Protein laboratories prepare samples in 96-well plates, often hundreds of plates a week. Done by hand, the work is slow and uneven. They need a benchtop 96-channel liquid handling workstation that fills or empties a whole plate at once, moves plates between places, fits and sheds tips or packed cartridges, and washes its probes between samples. One place must heat or cool a plate and another must shake it.

Plates follow the SBS standard: 127.76 x 85.48 mm, with 8 x 12 wells at 9 mm pitch. Samples contain water, ethanol and acetonitrile. The room is at 10 to 35 °C, and surfaces are wiped with 70% ethanol. Plates are loaded from the front up to 50 times a day, and a hand reaching in must not meet a driven axis. A technician must be able to replace one faulty channel. Mains is 100 to 240 V.

We are a laboratory instrument maker with machining, assembly and test in house. Our regular suppliers cover castings, forgings, extrusions, sheet metal, plastics and rubber moulding, glass, springs, printed parts, electronics, motion components and finishing.

| Need | Target or limit |
|---|---|
| Output | 300 a year |
| Plate places | 9, all served by all channels |
| Volume in one stroke | at least 200 µL a channel |
| Liquid left in a channel | at most 20 µL |
| Spread between channels at 100 µL | at most 5% |
| Tip or cartridge | 5 N each to seat, up to 9 N each to remove |
| Height range of bare probes | plate floor to over 100 mm ware |
| Carried plate | 300 g, held if power fails |
| Exchange of the whole probe head | no tools, at most 30 N by hand besides carrying its weight |
| Width x depth x height | 800 x 600 x 950 mm |
| Mass | at most 80 kg |
| Factory cost | at most €15,000 |

The designer's answer:

**What the 96 channels ask for**

Multiplying by 96 sets most of the loads. Seating at 5 N each takes 480 N straight down, at any of the nine places. Removing at 9 N each would take 864 N if all let go together. At 300 instruments a year, each channel part is needed 28,800 times, while most frame parts are needed once or twice per instrument. The two groups need different processes.

I first consider remote syringe pumps with a tube to each probe. A 0.5 mm bore tube 800 mm long holds 0.196 x 800 = 157 µL, against a limit of 20. So each syringe stands directly on its needle. The 55 mm needle holds 10.8 µL, and the plunger stops 0.34 mm above the seal when it is pushed down, which adds about 2.4.

For 200 µL plus a quarter for air gaps and overdraw I want 250 µL. A 2 mm bore would need an 80 mm stroke, and the head would grow with it. A 3 mm bore with 37 mm of stroke sweeps 7.07 x 37 = 261 µL.

**Nine places under one head**

The head's mount carries a plate gripper on its right side, so the gripper needs no gantry of its own. Together they reach 117 mm from the array's centre. Tall ware at the next place extends 64 mm from its own centre, so the places need at least 181 mm between them. I use 186 across and 110 front to back.

A moving deck under a fixed head would sweep 500 mm of ware plus 372 mm of travel: 872 mm, over the width limit. The head therefore moves, by ±190 and ±113 mm.

A cantilevered arm would keep the front clear. At the front places, though, 480 N acts 339 mm from the rear rail. That is 163 N m, or about 11 kN across a rail 15 mm wide. I add a second rail on the deck's front edge and a tie bar down to it. The 16 mm thick, 104 mm wide beam then spans 351 mm between its ends. With 480 N at mid-span it bends 480 x 351³ / (48 x 69,000 x 35,500) = 0.18 mm.

The deck is 25.4 mm aluminium tooling plate, about 19 kg. In steel of that thickness it would weigh about 55 kg and take the instrument past 80. It stands on folded steel risers, with cables running beneath.

The rear wall carries the traverse rail and houses the electrics. Milled from solid it would start as a 56 kg billet, and a die that large can't be repaid at 300 a year. I have it sand cast in A356 with an 8 mm front wall, 2° draft and a flat back, then machine the seats. This choice serves the cost target directly.

**Driving the axes**

Each axis has a 24 V servo. Its shaft is the ball screw, or at the fingers carries the pinion, so there are no couplings. The lead is 8 mm for the long travels and 5 mm for the lift and gripper. Seating needs 480 x 5 / (2π x 0.9) = 424 N mm, and the lift servo gives 550. The lift, gripper and finger servos have brakes.

The lift travels 135 mm and brings the needle tips exactly to the nest floor, 36 mm above the deck. Fully raised, the tips stand 135 mm above that floor.

**One plate pulls 96 plungers**

A 3 mm stainless locking plate catches the rod buttons in keyholes, and the drive plate above pushes them down. I allow 500 N for all plungers. With a 2 mm lead that needs 177 N mm.

The syringes fill the middle of the head, so the screw stands 78 mm to one side and makes a moment of 39 N m. Two rails and two sheet webs, which close the head into a box, carry it. The servo's full 400 N mm on jammed plungers would give 88 N m and overload the two blocks, so its current limit is to be set to 250 N mm, which gives 55 N m.

The keyholes are laser cut. Each opening is 5.9 mm long at 9 mm pitch, leaving webs of 3.1 mm, just over the sheet's thickness.

Replacing one channel decides the hub thread. An M6 x 1 thread has a core of about 5 mm and would trap the 5 mm barrel. M6 x 0.75 leaves about 5.2. With the head and stripper plate off, the technician slackens eight screws through the top plate and shifts the locking plate 3 mm. The 3.2 mm buttons can then pass the 3.6 mm holes, and the hub unscrews downwards with its whole syringe.

The sample meets 316 stainless, PTFE, borosilicate glass and PEEK in the syringe. The PEEK hubs are moulded over their needles; at 28,800 a year a mould is cheaper than turning them. Rods are cold headed, barrels are cut from drawn tube and honed, and the small PTFE parts are turned.

**Getting 96 cartridges off**

The gripper can push with about 200 N, far below 864. I step the underside of the stripper plate by 0.3 mm every two columns, so 16 cartridges start to move at a time: 144 N, plus about 20 N for the return springs. The fingers close on two ears of this plate and push it down 5.5 mm, so stripping needs no motor of its own.

For plates, one pinion draws two racks together. At 180 N mm and 8 mm radius each finger presses with 180 / (2 x 8) = 11 N. A 300 g plate then needs friction of only 0.13 at the rubber pads.

**A head that comes off by hand**

Screws would need tools, so the head slides onto a 60° dovetail. A plain sliding fit would leave play at the probes. Four springs therefore draw the dovetail up with about 320 N and clamp the head's top against the mount. Stripping pulls down with about 165 N besides the head's weight, so the joint stays closed. A quarter turn of a wing drives a bronze cam that lowers the dovetail 0.45 mm and stays open on a flat. Two sprung pins still hold the head if only the wing has been turned.

**Deck ware and guarding**

Seven places have milled nests with 2 mm lead-ins and 0.6 to 0.7 mm of total play round a plate. The thermal station and shaker are bought. The wash station sends clean liquid up 96 polypropylene tubes, so no probe dips into another's rinse. An acetal station holds tips for seating.

A front door that slides up would have to clear a 438 mm opening and would stand about 1,090 mm high. A side-hinged one would swing far past the 600 mm depth. I leave the front open behind a light curtain, whose two outputs go to the controller board, which is to cut drive power. Polycarbonate shields stand on the other sides. A hand could still reach in from above, so a folded aluminium roof closes the top, 15 mm clear of the arm. The seating station rests in its nest; it is lifted over the 5 mm guides and taken out at the front. A folded channel along the deck's front edge encloses the path of the tie bar's foot. Roof and channel are held by screws that the posts, front shield and hood need anyway.

Rails, servos, curtain, 24 V supply, switch and connectors are also bought. Brackets and most plates are milled 6061, and metal covers are laser cut and mostly folded. None of these needs tooling of its own.

**Order of assembly**

Risers and rear wall go on the deck, then the electrics, traverse, beam, reach and lift. Mount and gripper follow, then tie bar and covers. The head is built separately: probes, barrels, stripper guides, retaining plate, plungers, locking plate, drive, then its top and webs. It slides on before the deck ware and guards are fitted. Four screws at the lift slide's foot let the probes be squared to the deck.

**Check against the brief**

- Output: the processes suit 300 a year; capacity is to be tested in a first batch.
- Nine places: reach is met. Travel is 380 x 226 mm for the 372 x 220 needed. The wash and seating stations take two of the places until they are lifted out, which leaves seven for plates in a run with washing and tips. The buyer is still to be asked whether seven will do; if not, the deck needs a fourth row, 110 mm deeper. That makes the instrument about 614 mm deep, so the buyer would also have to allow more than 600.
- Volume: met, 261 µL.
- Liquid left: met, about 14 µL with the small gaps round seal and tip.
- Channel spread: to be tested. All plungers share one stroke, but the buttons have 0.1 mm of play, worth 0.7 µL on reversal. Wear of the PTFE seals at hundreds of plates a week is to be tested too.
- Seating: the drive has the force; deflection at the corner places is to be tested.
- Removal: to be tested. It relies on each pair of columns letting go within a 0.3 mm step.
- Probe heights: met for plates up to about 28 mm tall, from nest floor to 135 mm. In a deeper block the stripper plate lands on the rim before the needles reach the bottom. This stays open: if the buyer needs such blocks emptied by bare probes, the needles must be longer, at 0.2 µL more left per mm.
- Carried plate: grip force suffices at rest. Whether play in the finger brake slackens the pads when power fails is to be worked out, and the grip tested with wet plates.
- Head exchange: no tools. The pins need 4.2 N; I estimate 15 to 20 N at the wing and 22 N to start the slide, both to be tested. The user then carries the head, which I estimate at 5 kg.
- Size: met. It is 673 mm wide over the guards and about 710 over cable loops, 504 deep over the rear sockets without their plugs, and 860 high.
- Mass: not shown yet. I estimate about 76 kg as drawn, only 4 under the limit and without the door described below. The sum must be redone with it and the first instrument weighed.
- Cost: not costed; parts and hours must be priced before release. The sand casting, moulded hubs, untooled sheet parts and shared gripper serve it.
- Hand protection: missed. The curtain bars start 22 mm above the deck, and the tie bar's foot runs along the deck's front edge below them, so the channel in front of it rises to 41 mm. The roof closes the top. But the tie bar itself runs about 14 mm behind the curtain's beams, and a hand at 2 m/s crosses that in 7 ms. Stopping time is to be tested. Before release, the curtain must give way to a door in two sliding halves, about 870 mm high when open, that stays locked until the axes stand still and keeps their drives off while it is open. Its tracks, its lock and the standstill signal are still to be worked out, for 50 loadings a day. The model doesn't yet have this door; it still has the light curtain.
- Chemicals and wiping: wetted materials are chosen for them; soak tests remain. Acetonitrile splashes would damage bare polycarbonate, so the shields and port covers are dipped in a solvent-resistant hard coat after cutting and drilling, which covers edges and holes too. A splash test is still to prove it.
- Mains: met for the instrument, whose supply takes 100 to 240 V. The wash pump and the controls of the shaker and thermal station stand outside it and are still to be chosen, so washing, shaking and heating aren't shown yet.
- Room temperature: to be tested at 10 and 35 °C.
- Channel replacement: possible with hand tools, but it means slackening all eight locking screws for one syringe.

Two protections rest on settings: the plunger current limit, and a software interlock that lowers the gripper before its fingers close on a plate. Both must be proved on the first instrument.

design.py (build123d, millimetres) builds the pieces and their assembly, and ends with product, the parts list, where each made piece names the folder of its shop programs. Its other words: bodies: what moves as one, the first standing still; joins: how the copies of a body hold; joints: a tree, each at 0 in the pose drawn; stops: copies that meet at the end of a range; couples: gears, screws, belts and cables; followers: pushed along until they touch; springs: their two ends; order: each copy with the way it comes from, and how far; show: about six seconds of the product at work; pushed: stays until it is moved on; yearly: how many are made in a year; spec: the ratings, loads, sizes and flows of such a product; harnesses: wires and cables with their ends, holds and runs, cut to length. Part 1 of 4:

FILE: design.py
"""Benchtop 96-channel liquid handler. Its front faces -x and its right side -y.

Fixed pieces are drawn from the middle of the nine places on the deck's top face, travelling pieces from the
point where the axis of the probe array meets the seam between head and mount.
"""
from collections import namedtuple
from functools import partial
from math import acos, cos, pi, radians, sin, tan

from build123d import *


Room = namedtuple("Room", "x0 x1 y0 y1 z0 z1")
WAY = {"+x": (1, 0, 0), "-x": (-1, 0, 0), "+y": (0, 1, 0), "-y": (0, -1, 0), "+z": (0, 0, 1), "-z": (0, 0, -1)}
SIDES = (-1, 1)
CUT = Mode.SUBTRACT
STAND = (Align.CENTER, Align.CENTER, Align.MIN)


def frame(origin, x, z):
    return Plane(origin, x_dir=WAY[x], z_dir=WAY[z]).location


def row(count, pitch):
    return [(k - (count - 1) / 2) * pitch for k in range(count)]


def four(u, v):
    return [(a * u, b * v) for a in SIDES for b in SIDES]


def centred(length, width, z0, z1):
    return Room(-length / 2, length / 2, -width / 2, width / 2, z0, z1)


def mirrored(corners):
    return corners + [(-u, *rest) for u, *rest in reversed(corners)]


# Stock
WEB_T, COVER_T, STEEL_T, SHIELD_T, PORT_T, PLATE_T = 1.21, 1.52, 2.28, 4.76, 3, 10
EDGE_BREAK = 0.3  # on cut edges that a hand meets
SQUEEZED = 0.8  # the share of its thickness that a rubber sheet keeps when fitted

# Base
RISER_H, RISER_L, RISER_W, RISER_X, RISER_Y = 146, 434, 32, 45, 304
SKIRT_L, SKIRT_W = 362, 19.5
DECK, DECK_STEP = Room(-172, 263, -324, 324, -25.4, 0), 5
FOOT, FOOT_AT = centred(24, 18, -7, 0), (214, 315)
BASE = Pos(0, 0, RISER_H - DECK.z0)
RISERS = [Pos(RISER_X, s * RISER_Y, DECK.z0) * Rot(Z=90 + 90 * s) for s in SIDES]
SKIRTS = [place * Pos(0, RISER_Y - DECK.y1) for place in RISERS]
FEET = [Pos(FOOT_AT[0], s * FOOT_AT[1], DECK.z0) for s in SIDES]

# Rear wall
TOP = 672
WALL = Room(207, 261.5, DECK.y0, DECK.y1, 0, 588)
WINDOW = mirrored([(268, -10), (268, 300, 22), (205, 270, 80)])
WALL_T, BOSS_X, DRAFT = 8, 223, 2
CAVITY = mirrored([(203, 279, 71), (277, 314, 31), (277, 14, 10), (315, 14, 10), (315, 574, 10)])
HOOD = Room(196, WALL.x1 + 2 * COVER_T, WALL.y0 - COVER_T, WALL.y1 + COVER_T, 550, TOP)
HOOD_LIP = 616
SWITCH_AT, SWITCH_SINK, SWITCH_RECESS = (235, 508), 7, (24, 30)
SWITCH_HOLE, SWITCH_THROUGH = (12.9, 19.8), 12  # cut-out of a 21 x 15 rocker in a panel 3 thick
LAMP_Y, LAMP_Z, LAMP_W, LAMP_H = 300, 458, 8, 40
SUPPLY = Room(BOSS_X, BOSS_X + 30, -250, -91, 330, 427)
BOARD_L, BOARD_W, BOARD_T, BOARD_HOLES = 110, 80, 1.6, four(50, 35)
BOARD = frame((BOSS_X, 60, 440), "+y", "+x")
EARTH_SCREWS, EARTH_STUD = [(y - 175, 490) for y in row(3, 30)], (-60, 480)  # one each for inlet, supply and cover
LOCK_WASHER_T, RING_T, NUT_H = 0.5, 0.8, 3.2
INLET_AT, INLET_HOLE = (-245, 525), (27.4, 31.4)
PANEL_SOCKETS, PANEL_THREAD = [(40, 325), (100, 325)], 16  # stop pendant and host link
TOP_WAYS, FOOT_WAYS, WAY_D = [(251, 40), (251, 225)], [(243, s * 288) for s in SIDES], 15  # cable ways
FENCE = Room(237, 249, -235, 195, WALL.z1, WALL.z1 + 41)
SWITCH = frame((SWITCH_AT[0], WALL.y0 + SWITCH_SINK, SWITCH_AT[1]), "+x", "-y")
LAMPS = [frame((WALL.x0 + WALL_T, s * LAMP_Y, LAMP_Z), "+y", "+x") for s in SIDES]
BACK_X = WALL.x1 + COVER_T
STUD = frame((BACK_X, *EARTH_STUD), "+y", "-x")
STUD_WASHERS = [STUD * Pos(Z=COVER_T + k * (LOCK_WASHER_T + NUT_H)) for k in range(2)]
STUD_NUTS = [washer * Pos(Z=LOCK_WASHER_T + k * RING_T) for k, washer in enumerate(STUD_WASHERS)]

# Inside the bought switch, a sprung plunger in the rocker's stem rides over the fulcrum of a see-saw contact blade
ROCKER_THROW, ROCKER_SEAT, ROCKER_PIVOT, PIVOT_END, STEM_D, STEM_L = 20, -3.6, 2, 5.8, 4, 9
BLADE_THROW, FULCRUM_Z, CONTACT_Y = 30, -10.5, 5.8
SWITCH_WELL, CONTACT_BLADE = centred(4.4, 13.6, -13, 0), centred(4, 13, 0, 0.5)
BLADE_LUGS, BLADE_EAR_Y, BLADE_EAR_H = (5.6, 1.2), 2.95, 3.2
CLICK_D, CLICK_SHANK, CLICK_SEAT, CLICK_TRAVEL = 2.5, 4.25, 1.5, 1
STEM, BLADE = Rot(X=ROCKER_THROW / 2), Pos(Z=FULCRUM_Z) * Rot(X=-BLADE_THROW / 2)
CLICK_NOSE = (FULCRUM_Z * cos(radians(BLADE_THROW / 2)) + CONTACT_BLADE.z1 + CLICK_D / 2) / cos(radians(ROCKER_THROW + BLADE_THROW) / 2)
CLICK = STEM * Pos(Z=CLICK_NOSE + CLICK_SHANK)
ROCKER_SPRING = dict(wire=0.35, outer=2.4, rate=1.9, free_length=9, fitted_length=CLICK_SEAT - CLICK_NOSE - CLICK_SHANK)

# Guards
ROOF_GAP = 15  # the arm passes below
POST = Room(-220, -177, 285, HOOD.y1, -32, TOP + ROOF_GAP - 0.5)
ROOF = Room(POST.x0 - SHIELD_T - COVER_T, HOOD.x1 + COVER_T, -POST.y1 - SHIELD_T, POST.y1 + SHIELD_T, 515, TOP + ROOF_GAP + COVER_T)
FOOT_GUARD = Room(POST.x0 - COVER_T, DECK.x0 - 1, DECK.y0, DECK.y1, -38, 41)
CLAMP, CLAMP_Y, CLAMP_JAW = Room(POST.x0 + STEEL_T, -142, -8, 8, POST.z0, 7), 312.5, -18
CURTAIN, CURTAIN_Y, CURTAIN_FEET = Room(-210, -184, -12, 12, 22, 514), 304, (26, 472)
SHIELD_X, SHIELD_Z, SHIELD_STEP, FRONT_SHIELD_Z = -203, -11, 544, 479
PORT_W, PORT_H, PORT_SCREW_Z, PORT_SCREW_PITCH, WASHER_T = 70, 46, 58, 33, 0.8

# Deck places and ware
PLACE_X, PLACE_Y = 110, 186
PLACES = {3 * i + j + 1: Pos(-x, -y) for i, x in enumerate(row(3, PLACE_X)) for j, y in enumerate(row(3, PLACE_Y))}
PADS = [PLACES[n] for n in (1, 2, 3, 5, 6, 7, 8)]
PORTS = [Pos(x, s * (POST.y1 + SHIELD_T)) * Rot(Z=90 + 90 * s) for s in SIDES for x in row(3, PLACE_X)]
PAD, GUIDE_H, LEAD_IN = centred(100, 140, 27, 36), 5, 2
PAD_SCREW = frame((0, PAD.y0, (PAD.z0 + PAD.z1) / 2), "+x", "-y")
NEST_W, NEST_L = 86.2, 128.4  # SBS nest
SBS_W, SBS_L, SBS_FLANGE, SBS_R = 85.48, 127.76, 6.1, 3.2  # SBS plate
PITCH = 9
WELLS = [(x, y) for x in row(8, PITCH) for y in row(12, PITCH)]
WASH, SEATING = PLACES[1] * Pos(Z=PAD.z1), PLACES[2] * Pos(Z=PAD.z1)
GASKET_T, PLENUM_Z, BASIN_Z = 1, 18, 26
WASH_BODY = centred(SBS_W, SBS_L, SBS_FLANGE + SQUEEZED * GASKET_T, 52)
PLENUM = centred(69, 108, SBS_FLANGE, PLENUM_Z)
CHIMNEY_D, CHIMNEY_SEAT, CHIMNEY_BORE, CHIMNEY_Z, CHIMNEY_L = 6, 5.9, 4, 20, 28
BARB_Y, INLET_Z, WASTE_Z, BARB_SPIGOT, BARB_BORE, BARB_L = 27, 13, 27.5, 7, 3.8, 12
BARB_PROFILE = [(BARB_SPIGOT / 2, -5), (BARB_SPIGOT / 2, 0), (5, 0), (5, 3), (3.1, 3), (3.1, 8), (3.6, 8), (2.7, BARB_L)]  # for hose of 6 bore
BARBS = [frame((WASH_BODY.x1, y, z), "+y", "+x") for y, z in ((-BARB_Y, INLET_Z), (BARB_Y, INLET_Z), (-BARB_Y, WASTE_Z))]
SEATING_H, SEATING_HOLE, SEATING_WALL, COUNTERSINK = 55, 5.8, 10, 0.2  # tip hole 200
THERMAL_CABLE_Y, SHIELD_SLOT = 258, 12

# Travels, and where the gantry stands
TRAVERSE, REACH, LIFT, GRIP_LIFT, GRIP, STROKE, STRIP, PULL = 190, 113, 135, 100, 6, 37, 6, 4
PARK, SEAM = -25, 384
BUMPER_D, TRAVERSE_BUMPER_D, BUMPER_H, BUMPER_STUD = 8, 10, 8, 6
GANTRY = BASE * Pos(0, PARK, SEAM)

# Arm
ARM = Room(-181.7, 205, -64, 112, 163, TOP - SEAM - COVER_T)
ARM_R, TIE_W, TIE_X, TIE_SHOULDER = 10, 35, -169, 144
TRAVERSE_X, TRAVERSE_H, BRACKET_Y = 229, 40, 243
SADDLE = Room(182, 246, -45, 45, 220, 230)
ARM_PLATE = Room(SADDLE.x0, 194, -55, 103, SADDLE.z1, 285)
BEAM = Room(TIE_X, ARM_PLATE.x0, -42, 62, 269, ARM_PLATE.z1)
REACH_Y, REACH_Z, REACH_FACE, FEED_Y = 86, 263, -112, 17.5
CARRIAGE = Room(REACH_FACE + PLATE_T + BUMPER_H + REACH, 66.5, BEAM.y0, 103, 243, 253)

# Head mount
SPINE, SPINE_COVER = Room(50, CARRIAGE.x1, -20, 70, 6, CARRIAGE.z0), Room(56, 80, -58, 100, 5, 215)
SLIDE, SLIDE_FOOT = Room(-6, 34, -20, 20, 22, 236), 8
LIFT_X, LIFT_Y, LUG_Z, LUG_LEG = 28, 46, 144, 8
LIFT_STOP = Room(38, SPINE.x0, 38, 64, 2, 18)
MOUNT, MOUNT_COVER_TOP, SEAM_GAP = Room(-52, 52, -67, 108, 0, SLIDE.z0), 240, 1.5

# Head clamp: springs draw the dovetail up, and so the head against the mount plate; the lock's cam pushes it down
DOVETAIL, DOVETAIL_ROOT, DOVETAIL_ANGLE, GROOVE_Z = Room(-32.5, 32.5, -62, 62, -12, -0.5), 26, 60, -12.8
TONGUE_HALF, GROOVE_HALF = (DOVETAIL_ROOT - z / tan(radians(DOVETAIL_ANGLE)) for z in (DOVETAIL.z0, GROOVE_Z))
TONGUE = mirrored([(DOVETAIL_ROOT, 0), (TONGUE_HALF, DOVETAIL.z0)])
GROOVE_SIDE = [(GROOVE_HALF + 12, MOUNT.y0 - 28), (GROOVE_HALF, MOUNT.y0 + 8), (GROOVE_HALF, MOUNT.y1 + 28)]  # flared at the mouth
DRAW_BOLTS, DRAW_BOLT_D, DRAW_BOLT_L, DRAW_THREAD_L, CLAMP_SEAT = four(14, 44), 8, 30, 11, 8  # ISO 7379
CLAMP_SPRING = dict(wire=2, outer=12.5, active_coils=6, free_length=25, fitted_length=DOVETAIL.z1 + DRAW_BOLT_L - CLAMP_SEAT)
CAM_D, CAM_L, CAM_THROW, CAM_FLAT, TAPPET_D, RELEASE = 8, 12, 1, 4.75, 10, 0.45
MATE_Y, SOCKET_WAY, HEAD_WAY = DOVETAIL.y1 + 14, (-12, 69), (20, 67)

# Head lock
LOCK_Y, LOCK_Z, LOCK_W, LOCK_T, LOCK_L, STOP_D = MOUNT.y1 + 2.2, 9.5, 14, 7.3, 54, 4
LOCK_SHAFT_D, LOCK_FLATS, LOCK_KEY_L, DRAG_RING, DRAG_CORD, DRAG_AT, KEEPER_AT = 10, 7, 3, 7.5, 1.5, -5, -14
LOCK_GROOVES = [(DRAG_AT, DRAG_RING, 2), (KEEPER_AT, 6.5, 3.15)]  # place, root and width
STOP_SEAT, LOCK_FLATS_L = STOP_D - 0.02, LOCK_KEY_L + 0.3
LOCK_BORE, LOCK_FACE = LOCK_SHAFT_D + 0.1, LOCK_Y - 0.2
MOUTH_L, MOUTH_ANGLE, MOUTH_R = 1.5, 20, 0.5  # the drag ring's lead-in to ISO 3601-2
LOCK_MOUTH = [(LOCK_BORE / 2, -MOUTH_L), (LOCK_BORE / 2 + MOUTH_L * tan(radians(MOUTH_ANGLE)), 0)]
LOCK = frame((0, LOCK_Y, LOCK_Z), "-x", "+y")
LOCK_STOP = LOCK * Pos((LOCK_W + STOP_D) / 2, (LOCK_W + STOP_D) / 2, -7)

# Head
HEAD_TOP = MOUNT._replace(z0=-20, z1=0)
SUPPORT = MOUNT._replace(z0=-174, z1=-162)
RIGHT_END = Room(-49, 49, MOUNT.y0, -60, SUPPORT.z1, HEAD_TOP.z0)
LEFT_END = RIGHT_END._replace(y0=100, y1=MOUNT.y1)
WEB = RIGHT_END._replace(x0=RIGHT_END.x1, x1=RIGHT_END.x1 + WEB_T, y1=MOUNT.y1)
HEAD_SKIRT, COVER_RETURN = -189, SPINE.y1 + 5
BORE, BARREL_D, BARREL_L = 3, 5, 63
BARREL_BORE = [(BORE / 2 + 0.25, 0), (BORE / 2, 0.9), (BORE / 2, BARREL_L - 0.9), (BORE / 2 + 0.25, BARREL_L)]
NEEDLE_D, NEEDLE_BORE, NEEDLE_L = 0.8, 0.5, 55
HUB_THREAD, HUB_PITCH, HUB_HEX = 6, 0.75, 6.35
HUB_CONE = [(4.75 / 2, -30), (5.45 / 2, -20)]  # tip cone 200
ROD_D, ROD_L, BUTTON_D, BUTTON_H, TIP_L, TIP_HOLE = 1.5, 75, 3.2, 1.2, 4, 3
ROD_GROOVES, ROD_GROOVE_D = [(z - ROD_L, z + 0.5 - ROD_L) for z in (0.8, 1.9)], 1.2  # the tip is swaged into them
TIP_Z = TIP_HOLE - TIP_L - ROD_L
SEAL_R, SEAL_NECK, SEAL_BORE, SEAL_L, SEAL_FLANGE, SEAL_LAND = (BORE + 0.03) / 2, 1.45, 0.75, 4, 0.6, (3.1, 3.6)
TIP_R, TIP_SKIRT, TIP_BORE, LAND = (BORE + 0.05) / 2, 1.4, 1.45, (0.5, 1.2)
SEAL_PROFILE = [(BARREL_D / 2, 0), (BARREL_D / 2, SEAL_FLANGE), (SEAL_NECK, SEAL_FLANGE), (SEAL_NECK, SEAL_LAND[0]),
                (SEAL_R, SEAL_LAND[0]), (SEAL_R, SEAL_LAND[1]), (SEAL_R - 0.15, SEAL_L)]
TIP_PROFILE = [(TIP_SKIRT, 0), (TIP_R, LAND[0]), (TIP_R, LAND[1]), (TIP_SKIRT, LAND[1] + 0.4), (TIP_SKIRT, TIP_L)]
CUSHION_T = 2
PILLARS, PILLAR_D, PILLAR_L = four(43, 28), 8, SEAL_FLANGE + BARREL_L + SQUEEZED * CUSHION_T
RETAINER = centred(97, 119, SUPPORT.z1 + PILLAR_L, SUPPORT.z1 + PILLAR_L + 12)
LOCKING_T, KEYHOLE_D, KEYHOLE_W, KEYHOLE_SHIFT, LOCKING_SLOTS = 3.04, 3.6, 2.2, 3, four(41, 14) + four(41, 47)
DRIVE = Room(RETAINER.x0, RETAINER.x1, -59, 87, RETAINER.z1 + LOCKING_T, HEAD_TOP.z0 - STROKE - BUMPER_H)
PLUNGER_Y, LEG_T, LEG_L = 78, 9, 29
STRIPPER, STRIP_STEP = centred(83, 120, -183, -179.5), 0.3
EARS, EAR_GAP, EAR_GRIP = centred(91, 18, STRIPPER.z0 - 5 * STRIP_STEP, -181.5), 0.5, 4  # the fingers close on these to strip
GUIDE_PINS, GUIDE_PIN_D, GUIDE_PIN_L, CLIP_T, CLIP_GROOVE = four(38.5, 54.5), 6, 94, 0.7, 4
WRENCH_FLATS, WRENCH_L = 5, 4
CLIP_Z = RETAINER.z0 - CLIP_T - STRIPPER.z1
STRIP_SPRING = dict(wire=0.7, outer=8, active_coils=30, free_length=85, fitted_length=PILLAR_L - CLIP_T)
TAB = Room(-14, 14, MOUNT.y1 + COVER_T, MOUNT.y1 + COVER_T + 8, -156, -108)
SYRINGES = [GANTRY * Pos(x, y) for x, y in WELLS]

# Retainer pins, measured outward from the head's face
PIN_Y, PIN_Z, PIN_TIP, PIN_SEAT, PIN_COLLAR = -38, -9, -23, -17, 1.5
BUSH_THREAD, BUSH_IN, BUSH_OUT, BUSH_D, KNOB_D, KNOB_FLATS, KNOB_Z, KNOB_END = 8, -5, 5, 12, 14, 7, 1.5, 13
KNOB_PROFILE = [(5, KNOB_Z), (5, 9.5), (KNOB_D / 2, 9.5), (KNOB_D / 2, KNOB_END)]
PIN_SPRING = dict(wire=0.45, outer=5.4, active_coils=6, free_length=15, fitted_length=BUSH_IN - PIN_SEAT - PIN_COLLAR)
PIN_PROFILE = [(1.5, PIN_TIP), (2, PIN_TIP + 0.5), (2, PIN_SEAT), (3, PIN_SEAT), (3, PIN_SEAT + PIN_COLLAR),
               (2, PIN_SEAT + PIN_COLLAR), (2, BUSH_IN - PULL), (1.5, BUSH_IN - PULL), (1.5, KNOB_Z + 3.6), (1.1, KNOB_Z + 4)]
BUSH_SLOT = KNOB_Z - 0.3
BUSH_PROFILE = [(3.3, BUSH_IN), (BUSH_THREAD / 2, BUSH_IN + 0.7), (BUSH_THREAD / 2, -1.6), (3.3, -1.6), (3.3, 0), (BUSH_D / 2, 0), (BUSH_D / 2, BUSH_OUT)]
PINS = [frame((s * MOUNT.x1, PIN_Y, PIN_Z), "+z", way) for s, way in zip(SIDES, ("-x", "+x"))]

# Gripper
COLUMN, COLUMN_FACE, COLUMN_WAY = MOUNT._replace(y0=-75, y1=MOUNT.y0, z0=-161.5, z1=279), -117, (-33, 123)
GRIP_Y, RACK_Z, RACK_H, RACK_BACK, RACK_TONGUE = -94, -167.5, 9, 14, 6
MODULE, TEETH, BACKLASH, PINION_HUB, PINION_L, SHAFT_D = 0.8, 20, 0.08, 13, 20, 5
PITCH_R = MODULE * TEETH / 2
RACK = Room(-8, 49, -RACK_BACK, MODULE - PITCH_R, -RACK_H / 2, RACK_H / 2)
RACK_GAPS = [k * pi * MODULE for k in range(-2, 5)]
GRIP_BODY = Room(-51, 51, GRIP_Y - 18, GRIP_Y + 18, -150, -140)
SLIDER = Room(22, 50, -110, -88, GRIP_BODY.z1, 50)
GRIP_STOP = Room(-13, 13, COLUMN.y0 - 11, COLUMN.y0, SLIDER.z1 - GRIP_LIFT - BUMPER_H - PLATE_T, SLIDER.z1 - GRIP_LIFT - BUMPER_H)
FINGER_X, FINGER_T, PAD_SINK = 47, 6, 0.5
FINGER_PADS = [frame((s * (FINGER_X + PAD_SINK), y, -185.5), "+y", way) for s, way in zip(SIDES, ("-x", "+x")) for y in row(2, 50)]
PINION = Pos(0, GRIP_Y, RACK_Z)
RACKS = [PINION * Rot(Z=180), PINION]
PINION_SCREW = frame((SHAFT_D / 2 + 3.5, 0, RACK.z1 + 3.5), "+y", "+x")

# Ball rails of the MGN series: size, length, places, and where the blocks stand on them
Section = namedtuple("Section", "name width height pitch seat block_w block_l block_h across along grams")
MGN15, MGN12 = Section("MGN15C", 15, 10, 40, 5.5, 32, 42, 16, 25, 20, 59), Section("MGN12C", 12, 8, 25, 3.5, 27, 35, 13, 20, 15, 34)
MGN12_LONG = MGN12._replace(name="MGN12H", block_l=45, along=20, grams=54)
Guide = namedtuple("Guide", "size length rails stations on carries")
GUIDES = {
    "Traverse": Guide(MGN15, 480, [frame((TRAVERSE_X, 0, WALL.z1), "+y", "+z")], (PARK - 24, PARK + 24), "frame", "arm"),
    "Front": Guide(MGN12, 570, [frame((DECK.x0, 0, DECK.z0 / 2), "+y", "-x")], (PARK,), "frame", "arm"),
    "Reach": Guide(MGN15, 275, [frame((36.5, y, BEAM.z0), "+x", "-z") for y in (-10, 45)], (0,), "arm", "carriage"),
    "Lift": Guide(MGN15, 230, [frame((SPINE.x0, 0, 125), "+z", "-x")], (49, 92), "carriage", "mount"),
    "Gripper": Guide(MGN12, 185, [frame((36, COLUMN.y0, -45), "+z", "-y")], (31, 71), "mount", "gripper"),
    "Plunger": Guide(MGN12_LONG, 95, [frame((s * 35, LEFT_END.y0, -80), "+z", "-y") for s in SIDES], (-16,), "head", "plungers"),
    "Front finger": Guide(MGN12, 43, [frame((-29, GRIP_Y, GRIP_BODY.z0), "-x", "-z")], (3.5,), "gripper", "front finger"),
    "Rear finger": Guide(MGN12, 43, [frame((29, GRIP_Y, GRIP_BODY.z0), "+x", "-z")], (3.5,), "gripper", "rear finger"),
}

# Servos whose shaft is the ball screw: NEMA face, body length, place, screw length, lead, nut's place
Nema = namedtuple("Nema", "width holes foot watts")
NEMA17, NEMA14, PILOT_D, SCREW_D, NUT_FLANGE = Nema(42, 31, 22, 30), Nema(35, 26, 19, 10), 22, 8, 4
BEARING_BORE, BEARING_D, BEARING_W = 6, 19, 6  # 626
JOURNAL_D, BEARING_SEAT, BEARING_SINK = BEARING_BORE + 0.005, BEARING_D + 0.01, 2  # k5 and H7: the outer ring floats
Servo = namedtuple("Servo", "face length place screw lead nut")
SERVOS = {
    "Traverse": Servo(NEMA17, 55, frame((TRAVERSE_X, BRACKET_Y + PLATE_T, WALL.z1 + TRAVERSE_H), "+z", "-y"), 2 * BRACKET_Y + PLATE_T + BEARING_SINK, 8,
                      frame((TRAVERSE_X, -PLATE_T / 2, WALL.z1 + TRAVERSE_H - SEAM), "+x", "+y")),
    "Reach": Servo(NEMA17, 55, frame((REACH_FACE, REACH_Y, REACH_Z), "-y", "+x"), ARM_PLATE.x0 - REACH_FACE + BEARING_SINK, 8,
                   frame((40, REACH_Y, REACH_Z), "+y", "+x")),
    "Lift": Servo(NEMA17, 75, frame((LIFT_X, LIFT_Y, LUG_Z + 2 * PLATE_T + 1), "-x", "-z"), 162, 5, frame((LIFT_X, LIFT_Y, LUG_Z), "+y", "+z")),
    "Gripper": Servo(NEMA14, 60, frame((0, GRIP_Y, SLIDER.z1 + 2 * PLATE_T + 1), "-x", "-z"), 131, 5, frame((0, GRIP_Y, SLIDER.z1), "+x", "+z")),
    "Plunger": Servo(NEMA17, 55, frame((0, PLUNGER_Y, -106), "+x", "+z"), 85, 2, frame((0, PLUNGER_Y, DRIVE.z0), "+x", "+z")),
    "Finger": Servo(NEMA14, 60, frame((0, GRIP_Y, GRIP_BODY.z1), "-x", "-z"), 0, 0, None),
}
AXES = ("Traverse", "Reach", "Lift", "Gripper", "Plunger")
Nut = namedtuple("Nut", "d body flange flats holes")
NUTS = {name: Nut(14, 12, 27, 18, 21) if SERVOS[name].lead == 2 else Nut(18, 16, 31, 19, 25) for name in AXES}  # ball nuts 0802, 0805 and 0808
SHELVES = {"Lift": SERVOS["Lift"].place, "Gripper": SERVOS["Gripper"].place * Rot(Z=-90), "Plunger": SERVOS["Plunger"].place * Rot(Z=-90)}
BRACKETS = [Pos(TRAVERSE_X, s * BRACKET_Y, WALL.z1) * Rot(Z=90 - 90 * s) for s in SIDES]

# End-of-travel bumpers: the piece that carries each, and its place
BUMPERS = [("Reach bracket", frame((REACH_FACE + PLATE_T, 44, CARRIAGE.z0 + 5), "+y", "+x")), ("Arm plate", frame((ARM_PLATE.x0, REACH_Y, CARRIAGE.z0 + 5), "+y", "-x")),
           ("Drive plate", frame((0, 62, DRIVE.z1), "+x", "+z")), ("Gripper stop", frame((0, COLUMN.y0 - 4.5, GRIP_STOP.z1), "+x", "+z"))]
TRAVERSE_BUMPERS = [frame((x, 0, 21), "+x", "-y") for x in row(2, 13)]  # a pair on each bracket

# Cable ties: the copy and body that carry each, its foot, the way the cable runs, and the way it faces
# Cables that lie still are tied to adhesive anchors, those that flex to screwed mounts.
Anchor = namedtuple("Anchor", "on body foot along faces")
ANCHOR, TIE_MOUNT, TIE_MOUNT_BASE, FLOOR_X = centred(10, 10, 0, 3.5), centred(10, 10, 0, 5.8), 1.5, WALL.x0 + WALL_T
ANCHORS = {
    **{name: Anchor("Rear wall-1", "frame", (FLOOR_X, y, z), along, "+x") for name, y, z, along in (
        ("mains", -245, 480, "+z"), ("feed", -50, 462, "+y"), ("traverse", 180, 535, "+y"), ("riser", 60, 528, "+z"), ("middle", -45, 330, "+y"),
        ("right lamp", -250, 560, "+y"), ("lamp middle", -110, 548, "+y"), ("lamp end", -12, 505, "+z"), ("left lamp", 225, 490, "+y"))},
    **{f"{side} {name}": Anchor("Rear wall-1", "frame", (FLOOR_X, s * y, z), along, "+x") for s, side in zip(SIDES, ("right", "left"))
       for name, y, z, along in (("leg", 296, 120, "+z"), ("knee", 300, 260, "+z"), ("arch", 180, 319, "+y"))},
    **{f"{side} {name}": Anchor(f"Riser-{k + 1}", "frame", (x, SIDES[k] * (RISER_Y - STEEL_T), z), along, way)
       for k, (side, way) in enumerate((("right", "+y"), ("left", "-y")))
       for name, x, z, along in (("toe", -70, -140, "+x"), ("sole", 45, -120, "+x"), ("heel", 160, -100, "+x"), ("ankle", 243, -42, "+z"))},
    **{f"shaker {name}": Anchor("Riser-1", "frame", (x, STEEL_T - RISER_Y, -75), "+x", "+y") for name, x in (("front", -70), ("rear", 80))},
    "head": Anchor("Servo shelf-2", "head", (NEMA17.width / 2, HEAD_WAY[1], -101), "+z", "+x"),
}
TIE_MOUNTS = {
    "wall top": Anchor("Rear wall-1", "frame", (254.5, 5, WALL.z1), "+y", "+z"),
    "saddle": Anchor("Saddle-1", "arm", (SADDLE.x1, 0, SADDLE.z1 + 21), "+y", "+x"),
    **{f"beam {name}": Anchor("Beam-1", "arm", (x, FEED_Y, BEAM.z0), "+x", "-z") for name, x in (("rear", 165), ("third", 90), ("second", -15), ("front", -108))},
    "beam side": Anchor("Beam-1", "arm", (-120, BEAM.y0, BEAM.z1 - 8), "+x", "-y"),
    "beam loop": Anchor("Beam-1", "arm", (26, BEAM.y0, BEAM.z1 - 8), "+x", "-y"),
    "carriage": Anchor("Carriage-1", "carriage", (26, CARRIAGE.y0, CARRIAGE.z0 + 5), "+x", "-y"),
    "spine top": Anchor("Spine-1", "carriage", (60, SPINE.y0, 195), "+z", "-y"),
    "spine loop": Anchor("Spine-1", "carriage", (60, SPINE.y0, 105), "+z", "-y"),
    "slide": Anchor("Slide plate-1", "mount", (24, SLIDE.y0, 174), "+z", "-y"),
    "slide front": Anchor("Slide plate-1", "mount", (SLIDE.x0, 0, 140), "+z", "-x"),
    "column": Anchor("Column plate-1", "mount", (-46, COLUMN.y0, -4), "+z", "-y"),
    "yoke": Anchor("Gripper yoke-1", "gripper", (-20, GRIP_Y - 9, SLIDER.z1 + 5), "+z", "-x"),
}
TIES = {**ANCHORS, **TIE_MOUNTS}


def datum(body):
    return BASE if body == "frame" else GANTRY


def blocks(name):
    guide = GUIDES[name]
    return [GANTRY.inverse() * datum(guide.on) * rail * Pos(X=x) for rail in guide.rails for x in guide.stations]


# Screw sets: kind, body, the way they point, the length they clamp, the points under their heads, and places that repeat them
# All take medium thread lock, but for the earth screws and those in plastics, which it crazes.
M3, M3_LONG, M4, M5, M6 = "ISO4762 M3x10", "ISO4762 M3x12", "ISO4762 M4x12", "ISO4762 M5x16", "ISO4762 M6x20"
B3_SHORT, B3, B4, B4_LONG, B5, EARTH = "ISO7380 M3x6", "ISO7380 M3x8", "ISO7380 M4x8", "ISO7380 M4x12", "ISO7380 M5x12", "ISO7380 M4x10"
Metric = namedtuple("Metric", "pitch core clear counterbore cap key button button_key")
METRIC = {3: Metric(0.5, 2.5, 3.4, 6.5, 5.5, 2.5, 5.7, 2), 4: Metric(0.7, 3.3, 4.5, 7.8, 7, 3, 7.6, 2.5),
          5: Metric(0.8, 4.2, 5.5, 9.5, 8.5, 4, 9.5, 3), 6: Metric(1, 5, 6.6, 11, 10, 5, 10.5, 4)}
CLINCH_HOLE = 6.4
SHELF_SCREWS = [(-NEMA17.foot - 5.5, y, 15 + z) for y, z in four(7.5, 10)]
Screws = namedtuple("Screws", "kind body way grip points places", defaults=[[Pos()]])
SCREWS = {
    "wall": Screws(M6, "frame", "+z", 10, [(x, s * y, -10) for s in SIDES for x, y in ((219, 286), (219, 300), (252, 306))]),
    "foot": Screws(M3, "frame", "+z", 3.5, [(s * 6, 0, -3.5) for s in SIDES], FEET),
    "riser": Screws(M5, "frame", "+z", STEEL_T, [(x, 19, -STEEL_T) for x in row(3, 150)], RISERS),
    "skirt": Screws(M4, "frame", "+z", STEEL_T, [(x, 13, -STEEL_T) for x in row(3, 130)], SKIRTS),
    "place": Screws(M5, "frame", "+z", 8, [(0, s * 56, -8) for s in SIDES], list(PLACES.values())),
    "supply": Screws(M3, "frame", "-x", 4, [(BOSS_X + 4, y, z) for y in (SUPPLY.y0 - 6, SUPPLY.y1 + 6) for z in (SUPPLY.z0 + 12, SUPPLY.z1 - 12)]),
    "board": Screws(B3, "frame", "-z", BOARD_T, [(x, y, BOARD_T) for x, y in BOARD_HOLES], [BOARD]),
    "earth": Screws(EARTH, "frame", "-x", LOCK_WASHER_T + RING_T, [(BOSS_X + LOCK_WASHER_T + RING_T, y, z) for y, z in EARTH_SCREWS]),
    "back": Screws(B3, "frame", "-x", COVER_T, [(BACK_X, s * 319.3, z) for s in SIDES for z in (30, 280, 540)]),
    "rear shield": Screws(B4_LONG, "frame", "-x", SHIELD_T + COVER_T, [(BACK_X + SHIELD_T, s * y, z) for s in SIDES for y, z in ((272.5, 40), (272.5, 240), (100, 274.5))]),
    "wash": Screws(M3, "frame", "+z", 3.6, [(x, y, WASH_BODY.z0 - 3.6) for x, y in four(38, 16) + four(38, 52) + [(0, -59), (0, 59)]], [WASH]),
    "hood": Screws(M3, "frame", "-x", 3 * COVER_T, [(ROOF.x1, y, WALL.z1 - 7) for y in row(3, 290)]),
    "fence": Screws(B3, "frame", "-z", COVER_T, [(FENCE.x0 + 3.5, (FENCE.y0 + FENCE.y1) / 2 + y, FENCE.z0 + COVER_T) for y in row(3, 200)]),
    "bracket": Screws(M5, "frame", "-z", 8, [(s * 12, 20, 8) for s in SIDES], BRACKETS),
    "clamp": Screws(M4, "frame", "+z", 5, [(x, 0, CLAMP_JAW - 5) for x in (-165, -149)], [Pos(0, s * CLAMP_Y) for s in SIDES]),
    "post": Screws(B5, "frame", "+x", COVER_T + STEEL_T, [(FOOT_GUARD.x0, 0, z) for z in (-22, -2)], [Pos(0, s * CLAMP_Y) for s in SIDES]),
    "curtain": Screws(B4, "frame", "+x", STEEL_T, [(POST.x0, 0, z) for z in CURTAIN_FEET], [Pos(0, s * CURTAIN_Y) for s in SIDES]),
    "front shield": Screws(B5, "frame", "+x", COVER_T + SHIELD_T, [(ROOF.x0, s * 305, z) for s in SIDES for z in (527, 616)]),
    "port": Screws(B4_LONG, "frame", "+y", WASHER_T + PORT_T + SHIELD_T, [(x, -PORT_T - WASHER_T, PORT_SCREW_Z) for x in row(3, PORT_SCREW_PITCH)], PORTS),
    "arm plate": Screws(M5, "arm", "+z", 4.8, [(188, y, SADDLE.z1 - 4.8) for y in (-42, -5, 45, 92)]),
    "beam rear": Screws(M5, "arm", "-x", 6.5, [(BEAM.x1 + 6.5, y, 277) for y in (-33, 3, 32)]),
    "beam front": Screws(M5, "arm", "+x", 6.5, [(BEAM.x0 - 6.5, y, 277) for y in (-30, 25)]),
    "tie foot": Screws(M4, "arm", "+x", 5, [(ARM.x0 - 5, s * 9, 13 - SEAM) for s in SIDES]),
    "reach bracket": Screws(M4, "arm", "+z", 5, [(REACH_FACE + PLATE_T / 2, y, BEAM.z0 - 5) for y in (33, 55)]),
    "spine": Screws(M5, "carriage", "-z", 4.8, [(58, 25 + y, SPINE.z1 + 4.8) for y in row(4, 24)]),
    "spine cover": Screws(B3, "carriage", "-x", COVER_T, [(SPINE_COVER.x1, y, z) for y in (-12, 62) for z in (40, 195)]),
    "Lift shelf": Screws(M4, "carriage", "+x", 5.5, SHELF_SCREWS, [SHELVES["Lift"]]),
    "Plunger shelf": Screws(B4_LONG, "head", "+x", 5.5, SHELF_SCREWS, [SHELVES["Plunger"]]),
    "Gripper shelf": Screws(M3, "mount", "+x", 4.8, [(-NEMA14.foot - 4.8, s * 7, PLATE_T / 2) for s in SIDES], [SHELVES["Gripper"]]),
    "lug": Screws(M5, "mount", "+y", 8, [(11 + x, SLIDE.y1 - 8, LUG_Z - 5 + z) for x, z in four(9, 10)]),
    "lift stop": Screws(M4, "carriage", "-x", 6, [(SPINE.x0 + 6, y, LIFT_STOP.z1 - 5) for y in (LIFT_STOP.y0 + 6, LIFT_STOP.y1 - 6)]),
    "slide": Screws(M5, "mount", "-z", SLIDE_FOOT, [(19 + x, y, SLIDE.z0 + SLIDE_FOOT) for x, y in four(9, 31)]),  # slackened to square the probes to the deck
    "lock keeper": Screws(B3, "mount", "-z", 0, [(0, LOCK_Y + KEEPER_AT, MOUNT.z1 - 1)]),
    "lock": Screws(B4_LONG, "lock", "-z", LOCK_T - LOCK_KEY_L, [(0, 0, LOCK_T)], [LOCK]),
    "socket": Screws(M3, "dovetail", "-y", 5, [(s * 12, DOVETAIL.y1 + 5, -7) for s in SIDES]),
    "column": Screws(M4, "mount", "+y", 3.8, [(s * x, COLUMN.y1 - 3.8, MOUNT.z1 / 2) for s in SIDES for x in (27, 43)]),
    "gripper stop": Screws(M4, "mount", "-y", 3.8, [(s * 8, COLUMN.y0 + 3.8, GRIP_STOP.z0 + PLATE_T / 2) for s in SIDES]),
    "mount front": Screws(B3, "mount", "+x", COVER_T, [(MOUNT.x0 - COVER_T, y, 10) for y in (-10, 92)]),
    "mount left": Screws(B3, "mount", "-y", COVER_T, [(36, MOUNT.y1 + COVER_T, 10)]),
    "slider top": Screws(M4, "gripper", "-z", 5, [(x, GRIP_Y - 5, SLIDER.z1 + 5) for x in (28, 44)]),
    "slider foot": Screws(M5, "gripper", "+z", 4.8, [(x, SLIDER.y0 + 5, SLIDER.z0 - 4.8) for x in (28, 44)]),
    "rack stop": Screws(B3, "gripper", "+y", COVER_T, [(0, GRIP_BODY.y0 - GRIP_Y - COVER_T, 0)], RACKS),
    "head top": Screws(M3, "head", "-z", 4, [(s * 42, y, HEAD_TOP.z0 + 4) for s in SIDES for y in (-62.8, 103.8)]),
    "head foot": Screws(M3, "head", "+z", 4, [(s * 44, y, SUPPORT.z1 - 4) for s in SIDES for y in (-63, 103.5)]),
    "pillar foot": Screws(M3, "head", "+z", 4, [(x, y, SUPPORT.z1 - 4) for x, y in PILLARS]),
    "pillar top": Screws(M3_LONG, "head", "-z", 6, [(x, y, RETAINER.z0 + 6) for x, y in PILLARS]),
    "plug": Screws(M3, "head", "-z", 5, [(s * 12, MATE_Y + 6, GROOVE_Z + 5) for s in SIDES]),
    "tab": Screws(M3, "head", "-y", 5, [(0, MOUNT.y1 + 5, z) for z in (TAB.z0 + 9, TAB.z1 - 9)]),
    "head back": Screws(B3, "head", "-x", COVER_T, [(MOUNT.x1 + COVER_T, 66, SUPPORT.z1 - 6)]),
    "locking": Screws(B3, "plungers", "-z", 5, [(x + KEYHOLE_SHIFT / 2, y, DRIVE.z0 + 5) for x, y in LOCKING_SLOTS]),
    "stripper": Screws(B3, "stripper", "+z", STRIPPER.z1 - STRIPPER.z0, [(x, y, STRIPPER.z0) for x, y in GUIDE_PINS]),
}
for s, side, way in ((-1, "right", "+y"), (1, "left", "-y")):
    SCREWS[f"{side} shield"] = Screws(B5, "frame", way, SHIELD_T, [(-189, s * (POST.y1 + SHIELD_T), 338 + z) for z in row(4, 207)])
    SCREWS[f"{side} ear"] = Screws(B5, "frame", way, SHIELD_T + COVER_T, [(236, s * (POST.y1 + SHIELD_T), 582)])
    SCREWS[f"{side} arm"] = Screws(B3, "arm", way, COVER_T, [(x, (ARM.y0 if s < 0 else ARM.y1) + s * COVER_T, 225) for x in (-173, 187)])
for s, side, way, rack in ((-1, "front", "+x", RACKS[0]), (1, "rear", "-x", RACKS[1])):
    SCREWS[f"{side} head"] = Screws(B3, "head", way, COVER_T, [(s * (MOUNT.x1 + COVER_T), y, -8) for y in (-54, 20, 94)])
    SCREWS[f"{side} column"] = Screws(B3, "mount", way, COVER_T, [(s * (MOUNT.x1 + COVER_T), COLUMN.y0 + 3.5, z) for z in (-130, 30, 130)])
    SCREWS[f"{side} web"] = Screws(B3_SHORT, "head", way, WEB_T, [(s * WEB.x1, (end.y0 + end.y1) / 2, (end.z0 + end.z1) / 2 + z)
                                                                 for end, heights in ((RIGHT_END, row(3, 56)), (LEFT_END, row(5, 28))) for z in heights])
    SCREWS[f"{side} finger"] = Screws(M3, f"{side} finger", "-x", 4, [(FINGER_X + FINGER_T, y, RACK.z0 + RACK_TONGUE / 2) for y in row(2, 10)], [rack])
for name, tie in TIE_MOUNTS.items():
    SCREWS[f"{name} tie"] = Screws(B3_SHORT, tie.body, "-z", TIE_MOUNT_BASE, [(0, 0, TIE_MOUNT_BASE)], [frame(*tie[2:])])
for name, (size, length, rails, _, on, carries) in GUIDES.items():
    SCREWS[f"{name} rail"] = Screws(M3, on, "-z", size.seat, [(x, 0, size.seat) for x in row((length - 15) // size.pitch + 1, size.pitch)], rails)
    kind, grip = (M3_LONG, LEG_T) if name == "Plunger" else (M3_LONG, RACK_H) if on == "gripper" else (M3, 7)
    SCREWS[f"{name} block"] = Screws(kind, carries, "-z", grip, [(x, y, size.block_h + grip) for x, y in four(size.along / 2, size.across / 2)], blocks(name))
for name, servo in SERVOS.items():
    half = servo.face.holes / 2
    SCREWS[f"{name} motor"] = Screws(M3, GUIDES[name].on if servo.nut else "gripper", "-z", 6, [(x, y, 6) for x, y in four(half, half)], [servo.place])
    if servo.nut:
        SCREWS[f"{name} nut"] = Screws(M3, GUIDES[name].carries, "+z", NUT_FLANGE, [(x, 0, -NUT_FLANGE) for x in row(2, NUTS[name].holes)], [servo.nut])


# Features

def across(axis, start, end):
    """The sketch plane of a feature that runs along an axis from start to end."""
    return {"x": Plane.YZ.offset(start), "y": Plane.XZ.offset(-end), "z": Plane.XY.offset(start)}[axis]


def prism(axis, start, end, corners, mode=Mode.ADD, taper=0):
    """Extrudes an outline; a corner's third number is its radius."""
    with BuildSketch(across(axis, start, end)) as outline:
        Polygon(*[c[:2] for c in corners], align=None)
        for u, v, radius in (c for c in corners if len(c) == 3 and c[2]):
            fillet(outline.vertices().sort_by_distance((u, v, 0))[0], radius)
    extrude(outline.sketch, end - start, dir=across(axis, start, end).z_dir, taper=taper, mode=mode)


def block(room, radius=0, axis="z", mode=Mode.ADD):
    spans = {"x": room[:2], "y": room[2:4], "z": room[4:]}
    start, end = sorted(spans.pop(axis))
    (u0, u1), (v0, v1) = spans.values()
    prism(axis, start, end, [(u0, v0, radius), (u1, v0, radius), (u1, v1, radius), (u0, v1, radius)], mode)


def rounds(places, d, start, end, mode=CUT):
    with Locations(*[place * Pos(Z=start) for place in places]):
        Cylinder(d / 2, end - start, align=STAND, mode=mode)


def holes(axis, start, end, d, centres=((0, 0),), mode=CUT):
    rounds([across(axis, start, end).location * Pos(u, v) for u, v in centres], d, 0, end - start, mode)


def slots(centres, travel, width, start, end):
    with BuildSketch(Plane.XY.offset(start)) as outline:
        with Locations(*centres):
            SlotCenterToCenter(travel, width)
    extrude(outline.sketch, end - start, mode=CUT)


def countersinks(centres, d, top):
    with Locations(*[(x, y, top - COUNTERSINK) for x, y in centres]):
        Cone(d / 2, d / 2 + COUNTERSINK, COUNTERSINK, align=STAND, mode=CUT)


def hexagon(flats, start, end, mode=Mode.ADD):
    with BuildSketch(Plane.XY.offset(start)) as outline:
        RegularPolygon(flats / 2, 6, major_radius=False)
    extrude(outline.sketch, end - start, mode=mode)


def turned(profile, bore=0):
    """Revolves (radius, z) points about z."""
    with BuildSketch(Plane.XZ) as half:
        Polygon((bore / 2, profile[0][1]), *profile, (bore / 2, profile[-1][1]), align=None)
    revolve(half.sketch, Axis.Z)


def ring(bore, d, start, end, mode=Mode.ADD):
    with BuildSketch(Plane.XY.offset(start)) as outline:
        Circle(d / 2)
        Circle(bore / 2, mode=CUT)
    extrude(outline.sketch, end - start, mode=mode)


def break_edges(sheet, t, size):
    """Chamfers a sheet's cut edges on both faces."""
    if size:
        cut_faces = [face for face in sheet.faces() if any(abs(e.length - t) < 0.001 for e in face.edges())]
        chamfer([e for face in cut_faces for e in face.edges() if abs(e.length - t) > 0.001], size)


def folded(axis, start, end, points, t=COVER_T, radius=None):
    """Bent sheet whose outer face follows the points anticlockwise."""
    with BuildSketch(across(axis, start, end)) as section:
        with BuildLine():
            FilletPolyline(*points, radius=(radius or t) + t)
            offset(amount=t, side=Side.LEFT)
        make_face()
    extrude(section.sketch, end - start, dir=across(axis, start, end).z_dir)


def screw_size(kind):
    return tuple(int(n) for n in kind.split("M")[1].split("x"))


def seats(name, own=False):
    """Where the screws of a set sit; own: on one copy of the piece that repeats them."""
    screws = SCREWS[name]
    return [place * Plane(point, z_dir=-Vector(WAY[screws.way])).location for place in ([Pos()] if own else screws.places) for point in screws.points]


def clearance(*names, own=False, sunk=0, extra=0):
    for name in names:
        size = METRIC[screw_size(SCREWS[name].kind)[0]]
        rounds(seats(name, own), size.clear + extra, -SCREWS[name].grip, 0)
        if sunk:
            rounds(seats(name, own), size.counterbore, 0, sunk)


def threads(places, d, depth, through=False):
    """Tapped holes below the places; a blind one is tapped two pitches and drilled four beyond the screw."""
    size = METRIC[d]
    rounds(places, d, -depth - (0 if through else 2 * size.pitch), 0)
    if not through:
        rounds(places, size.core, -depth - 4 * size.pitch, 0)


def tapped(*names, own=False, through=0):
    for name in names:
        (d, length), grip = screw_size(SCREWS[name].kind), SCREWS[name].grip
        threads([seat * Pos(Z=-grip) for seat in seats(name, own)], d, through or length - grip, through)


def bumper_holes(piece, through=0):
    threads([place for carrier, place in BUMPERS if carrier == piece], 4, through or BUMPER_STUD, through)


def tie_holes(copy):
    tapped(*[f"{name} tie" for name, tie in TIE_MOUNTS.items() if tie.on == copy])


def tube(d, bore, length):
    with BuildPart() as piece:
        turned([(d / 2, 0), (d / 2, length)], bore)
    return piece.part


# Base and rear wall

def make_deck():
    with BuildPart() as deck:
        block(DECK, 2)
        block(DECK._replace(x0=FOOT_AT[0] + FOOT.x1, z1=DECK.z0 + DECK_STEP), mode=CUT)
        for s in SIDES:
            block(Room(DECK.x0 - 10, CLAMP.x1 + 3, s * (CLAMP_Y - 12), s * (DECK.y1 + 10), DECK.z0, CLAMP_JAW), 7, mode=CUT)
        clearance("wall", "place", sunk=20)
        tapped("foot", "riser", "skirt", "clamp", "Front rail")
        holes("z", DECK.z0, 0, WAY_D, FOOT_WAYS)
    return deck.part


def make_foot():
    with BuildPart() as foot:
        block(FOOT, 1)
        clearance("foot", own=True, sunk=4)
    return foot.part


def make_riser(edge=EDGE_BREAK):
    half, bend = RISER_L / 2, 2 * STEEL_T
    with BuildPart() as riser:
        folded("x", bend - half, half - bend, [(RISER_W, 0), (0, 0), (0, -RISER_H), (RISER_W, -RISER_H)], STEEL_T)
        folded("z", bend - RISER_H, -bend, [(-half, RISER_W), (-half, 0), (half, 0), (half, RISER_W)], STEEL_T)
        break_edges(riser, STEEL_T, edge)
        clearance("riser", own=True, extra=0.5)
        holes("z", -STEEL_T, 0, WAY_D, [(s * (FOOT_WAYS[1][0] - RISER_X), RISER_Y - FOOT_WAYS[1][1]) for s in SIDES])
    return riser.part


def make_skirt():
    half, bend = SKIRT_L / 2, 2 * STEEL_T
    lip = FOOT_AT[0] + FOOT.x0 - RISER_X - 1
    with BuildPart() as skirt:
        folded("z", -RISER_H, FOOT.z0 - 0.5, [(-half, SKIRT_W), (-half, 0), (half, 0), (half, SKIRT_W)], STEEL_T)
        folded("x", -lip, lip, [(SKIRT_W, 0), (0, 0), (0, -4 * bend)], STEEL_T)
        clearance("skirt", own=True)
    return skirt.part


def wall_bosses():
    return [(seat.position.Y, seat.position.Z) for name in ("supply", "board", "earth") for seat in seats(name)]


def wall_casting(stock=0):
    """The rear wall as cast on its front face, with stock on the rim's outer faces and on the bosses."""
    back, floor, rim = WALL.x1 + stock, WALL.x0 + WALL_T, 1.7 * stock
    with BuildPart() as casting:
        prism("x", WALL.x0, back, mirrored([(WALL.y1 + rim, -rim), (WALL.y1 + rim, WALL.z1 + rim)]))
        if stock:
            draft(casting.faces().filter_by(Axis.X, reverse=True), Plane.YZ.offset(WALL.x0), DRAFT)
        for corners, start in ((WINDOW, WALL.x0), (CAVITY, floor)):
            with BuildPart(mode=CUT) as core:
                prism("x", start, back, corners)
                draft(core.faces().filter_by(Axis.X, reverse=True), Plane.ZY.offset(-WALL.x1), DRAFT)
                if start == floor:
                    with Locations(*[frame((floor, y, z), "+y", "+x") for y, z in wall_bosses()]):
                        Cone(9, 9 - (BOSS_X + stock - floor) / 4, BOSS_X + stock - floor, align=STAND, mode=CUT)
                    fillet(core.faces().sort_by(Axis.X)[0].edges(), 4)
    return casting.part


def make_rear_wall():
    x, z = SWITCH_AT
    with BuildPart() as wall:
        add(wall_casting())
        for (w, h), depth, radius in ((SWITCH_RECESS, SWITCH_SINK, 4), (SWITCH_HOLE, SWITCH_THROUGH, 1.5)):
            block(Room(x - w / 2, x + w / 2, WALL.y0, WALL.y0 + depth, z - h / 2, z + h / 2), radius, "y", CUT)
        for y in (-LAMP_Y, LAMP_Y):
            block(Room(WALL.x0, WALL.x0 + WALL_T, y - LAMP_W / 2, y + LAMP_W / 2, LAMP_Z - LAMP_H / 2, LAMP_Z + LAMP_H / 2), 3, "x", CUT)
        tapped("supply", "board", "earth", "back", "rear shield", "hood", "fence", "right ear", "left ear", "Traverse rail")
        tie_holes("Rear wall-1")
        tapped("bracket", "wall", through=20)
        holes("z", WALL.z1 - 20, WALL.z1, WAY_D, TOP_WAYS)
        holes("z", 0, 20, WAY_D, FOOT_WAYS)
    return wall.part

def make_back_cover(edge=EDGE_BREAK):
    (y, z), (w, h) = INLET_AT, INLET_HOLE
    with BuildPart() as cover:
        block(WALL._replace(x0=WALL.x1, x1=BACK_X, z0=0.5), 2, "x")
        prism("x", WALL.x1, BACK_X, WINDOW, CUT)
        with BuildSketch(Plane.YZ.offset(WALL.x1)):
            with Locations((-120, 315), (-60, 520)):
                with GridLocations(8, 0, 16, 1):
                    SlotOverall(36, 3, rotation=90)
        extrude(amount=COVER_T, mode=CUT)
        break_edges(cover, COVER_T, edge)
        block(Room(WALL.x1, BACK_X, y - w / 2, y + w / 2, z - h / 2, z + h / 2), 1, "x", CUT)
        holes("x", WALL.x1, BACK_X, PANEL_THREAD + 0.3, PANEL_SOCKETS)
        holes("x", WALL.x1, BACK_X, METRIC[4].clear, [EARTH_STUD])
        clearance("back", "rear shield", "hood")
    return cover.part


def make_hood(edge=EDGE_BREAK):
    bend = 2 * COVER_T
    with BuildPart() as hood:
        folded("y", HOOD.y0 + bend, HOOD.y1 - bend, [(HOOD.x1, HOOD.z0), (HOOD.x1, TOP), (HOOD.x0, TOP), (HOOD.x0, HOOD_LIP)])
        folded("x", HOOD.x0 + bend, HOOD.x1 - bend, [(HOOD.y1, HOOD.z0), (HOOD.y1, TOP), (HOOD.y0, TOP), (HOOD.y0, HOOD.z0)])
        prism("y", HOOD.y0, HOOD.y1, [(HOOD.x0, WALL.z1), (227, WALL.z1, 20), (238, HOOD.z0, 22), (WALL.x1, HOOD.z0), (WALL.x1, 540), (HOOD.x0, 540)], CUT)
        break_edges(hood, COVER_T, edge)
        clearance("hood", "right ear", "left ear", extra=0.5)
    return hood.part


def make_cable_fence():
    """With the hood it makes a trough, in which the arm's cable rolls clear of rail and screw."""
    with BuildPart() as fence:
        folded("y", FENCE.y0, FENCE.y1, [(FENCE.x0, FENCE.z0), (FENCE.x1, FENCE.z0), (FENCE.x1, FENCE.z1)])
        clearance("fence")
    return fence.part


def make_controller_board():
    with BuildPart() as board:
        block(centred(BOARD_L, BOARD_W, 0, BOARD_T))
        holes("z", 0, BOARD_T, 3.2, BOARD_HOLES)
    return board.part


# Guards

def make_post_clamp():
    with BuildPart() as clamp:
        block(CLAMP, 1, "y")
        block(CLAMP._replace(x0=DECK.x0 - 6, x1=0, z0=CLAMP_JAW, z1=0.2), 5, "y", CUT)
        clearance("clamp", own=True, sunk=10)
        tapped("post", own=True)
        holes("y", CLAMP.y0, CLAMP.y1, 4.5, [(-157, -25)])
    return clamp.part


def post(s, shield, edge):
    corners = [(POST.x1, s * POST.y1), (POST.x0, s * POST.y1), (POST.x0, s * POST.y0), (POST.x0 + 13, s * POST.y0)]
    with BuildPart() as piece:
        folded("z", POST.z0, POST.z1, corners[::s], STEEL_T)
        break_edges(piece, STEEL_T, edge)
        clearance("post", "curtain")
        rounds(seats(shield) + seats("front shield"), CLINCH_HOLE, -COVER_T - SHIELD_T - STEEL_T, 0)
    return piece.part


def make_right_post(edge=EDGE_BREAK):
    return post(-1, "right shield", edge)


def make_left_post(edge=EDGE_BREAK):
    return post(1, "left shield", edge)


def make_side_shield():
    outer = -POST.y1 - SHIELD_T
    with BuildPart() as shield:
        prism("y", outer, -POST.y1, [(SHIELD_X, SHIELD_Z, 3), (WALL.x0, SHIELD_Z, 3), (WALL.x0, SHIELD_STEP, 7),
                                     (DECK.x1, SHIELD_STEP, 3), (DECK.x1, POST.z1, 7), (SHIELD_X, POST.z1, 3)])
        for x in row(3, PLACE_X):
            block(Room(x - PORT_W / 2, x + PORT_W / 2, outer, -POST.y1, 2 * SHIELD_Z, PORT_H), 7, "y", CUT)
        clearance("right shield", "right ear", extra=1.5)
        clearance("port")
    return shield.part


def make_port_cover():
    with BuildPart() as cover:
        block(Room(-PORT_W / 2 - 8, PORT_W / 2 + 8, -PORT_T, 0, SHIELD_Z, PORT_SCREW_Z + 8), 4, "y")
        block(Room(-PORT_W / 2 + 3, PORT_W / 2 - 3, -PORT_T, 0, 2 * SHIELD_Z, 22), 7, "y", CUT)
        clearance("port", own=True)
    return cover.part
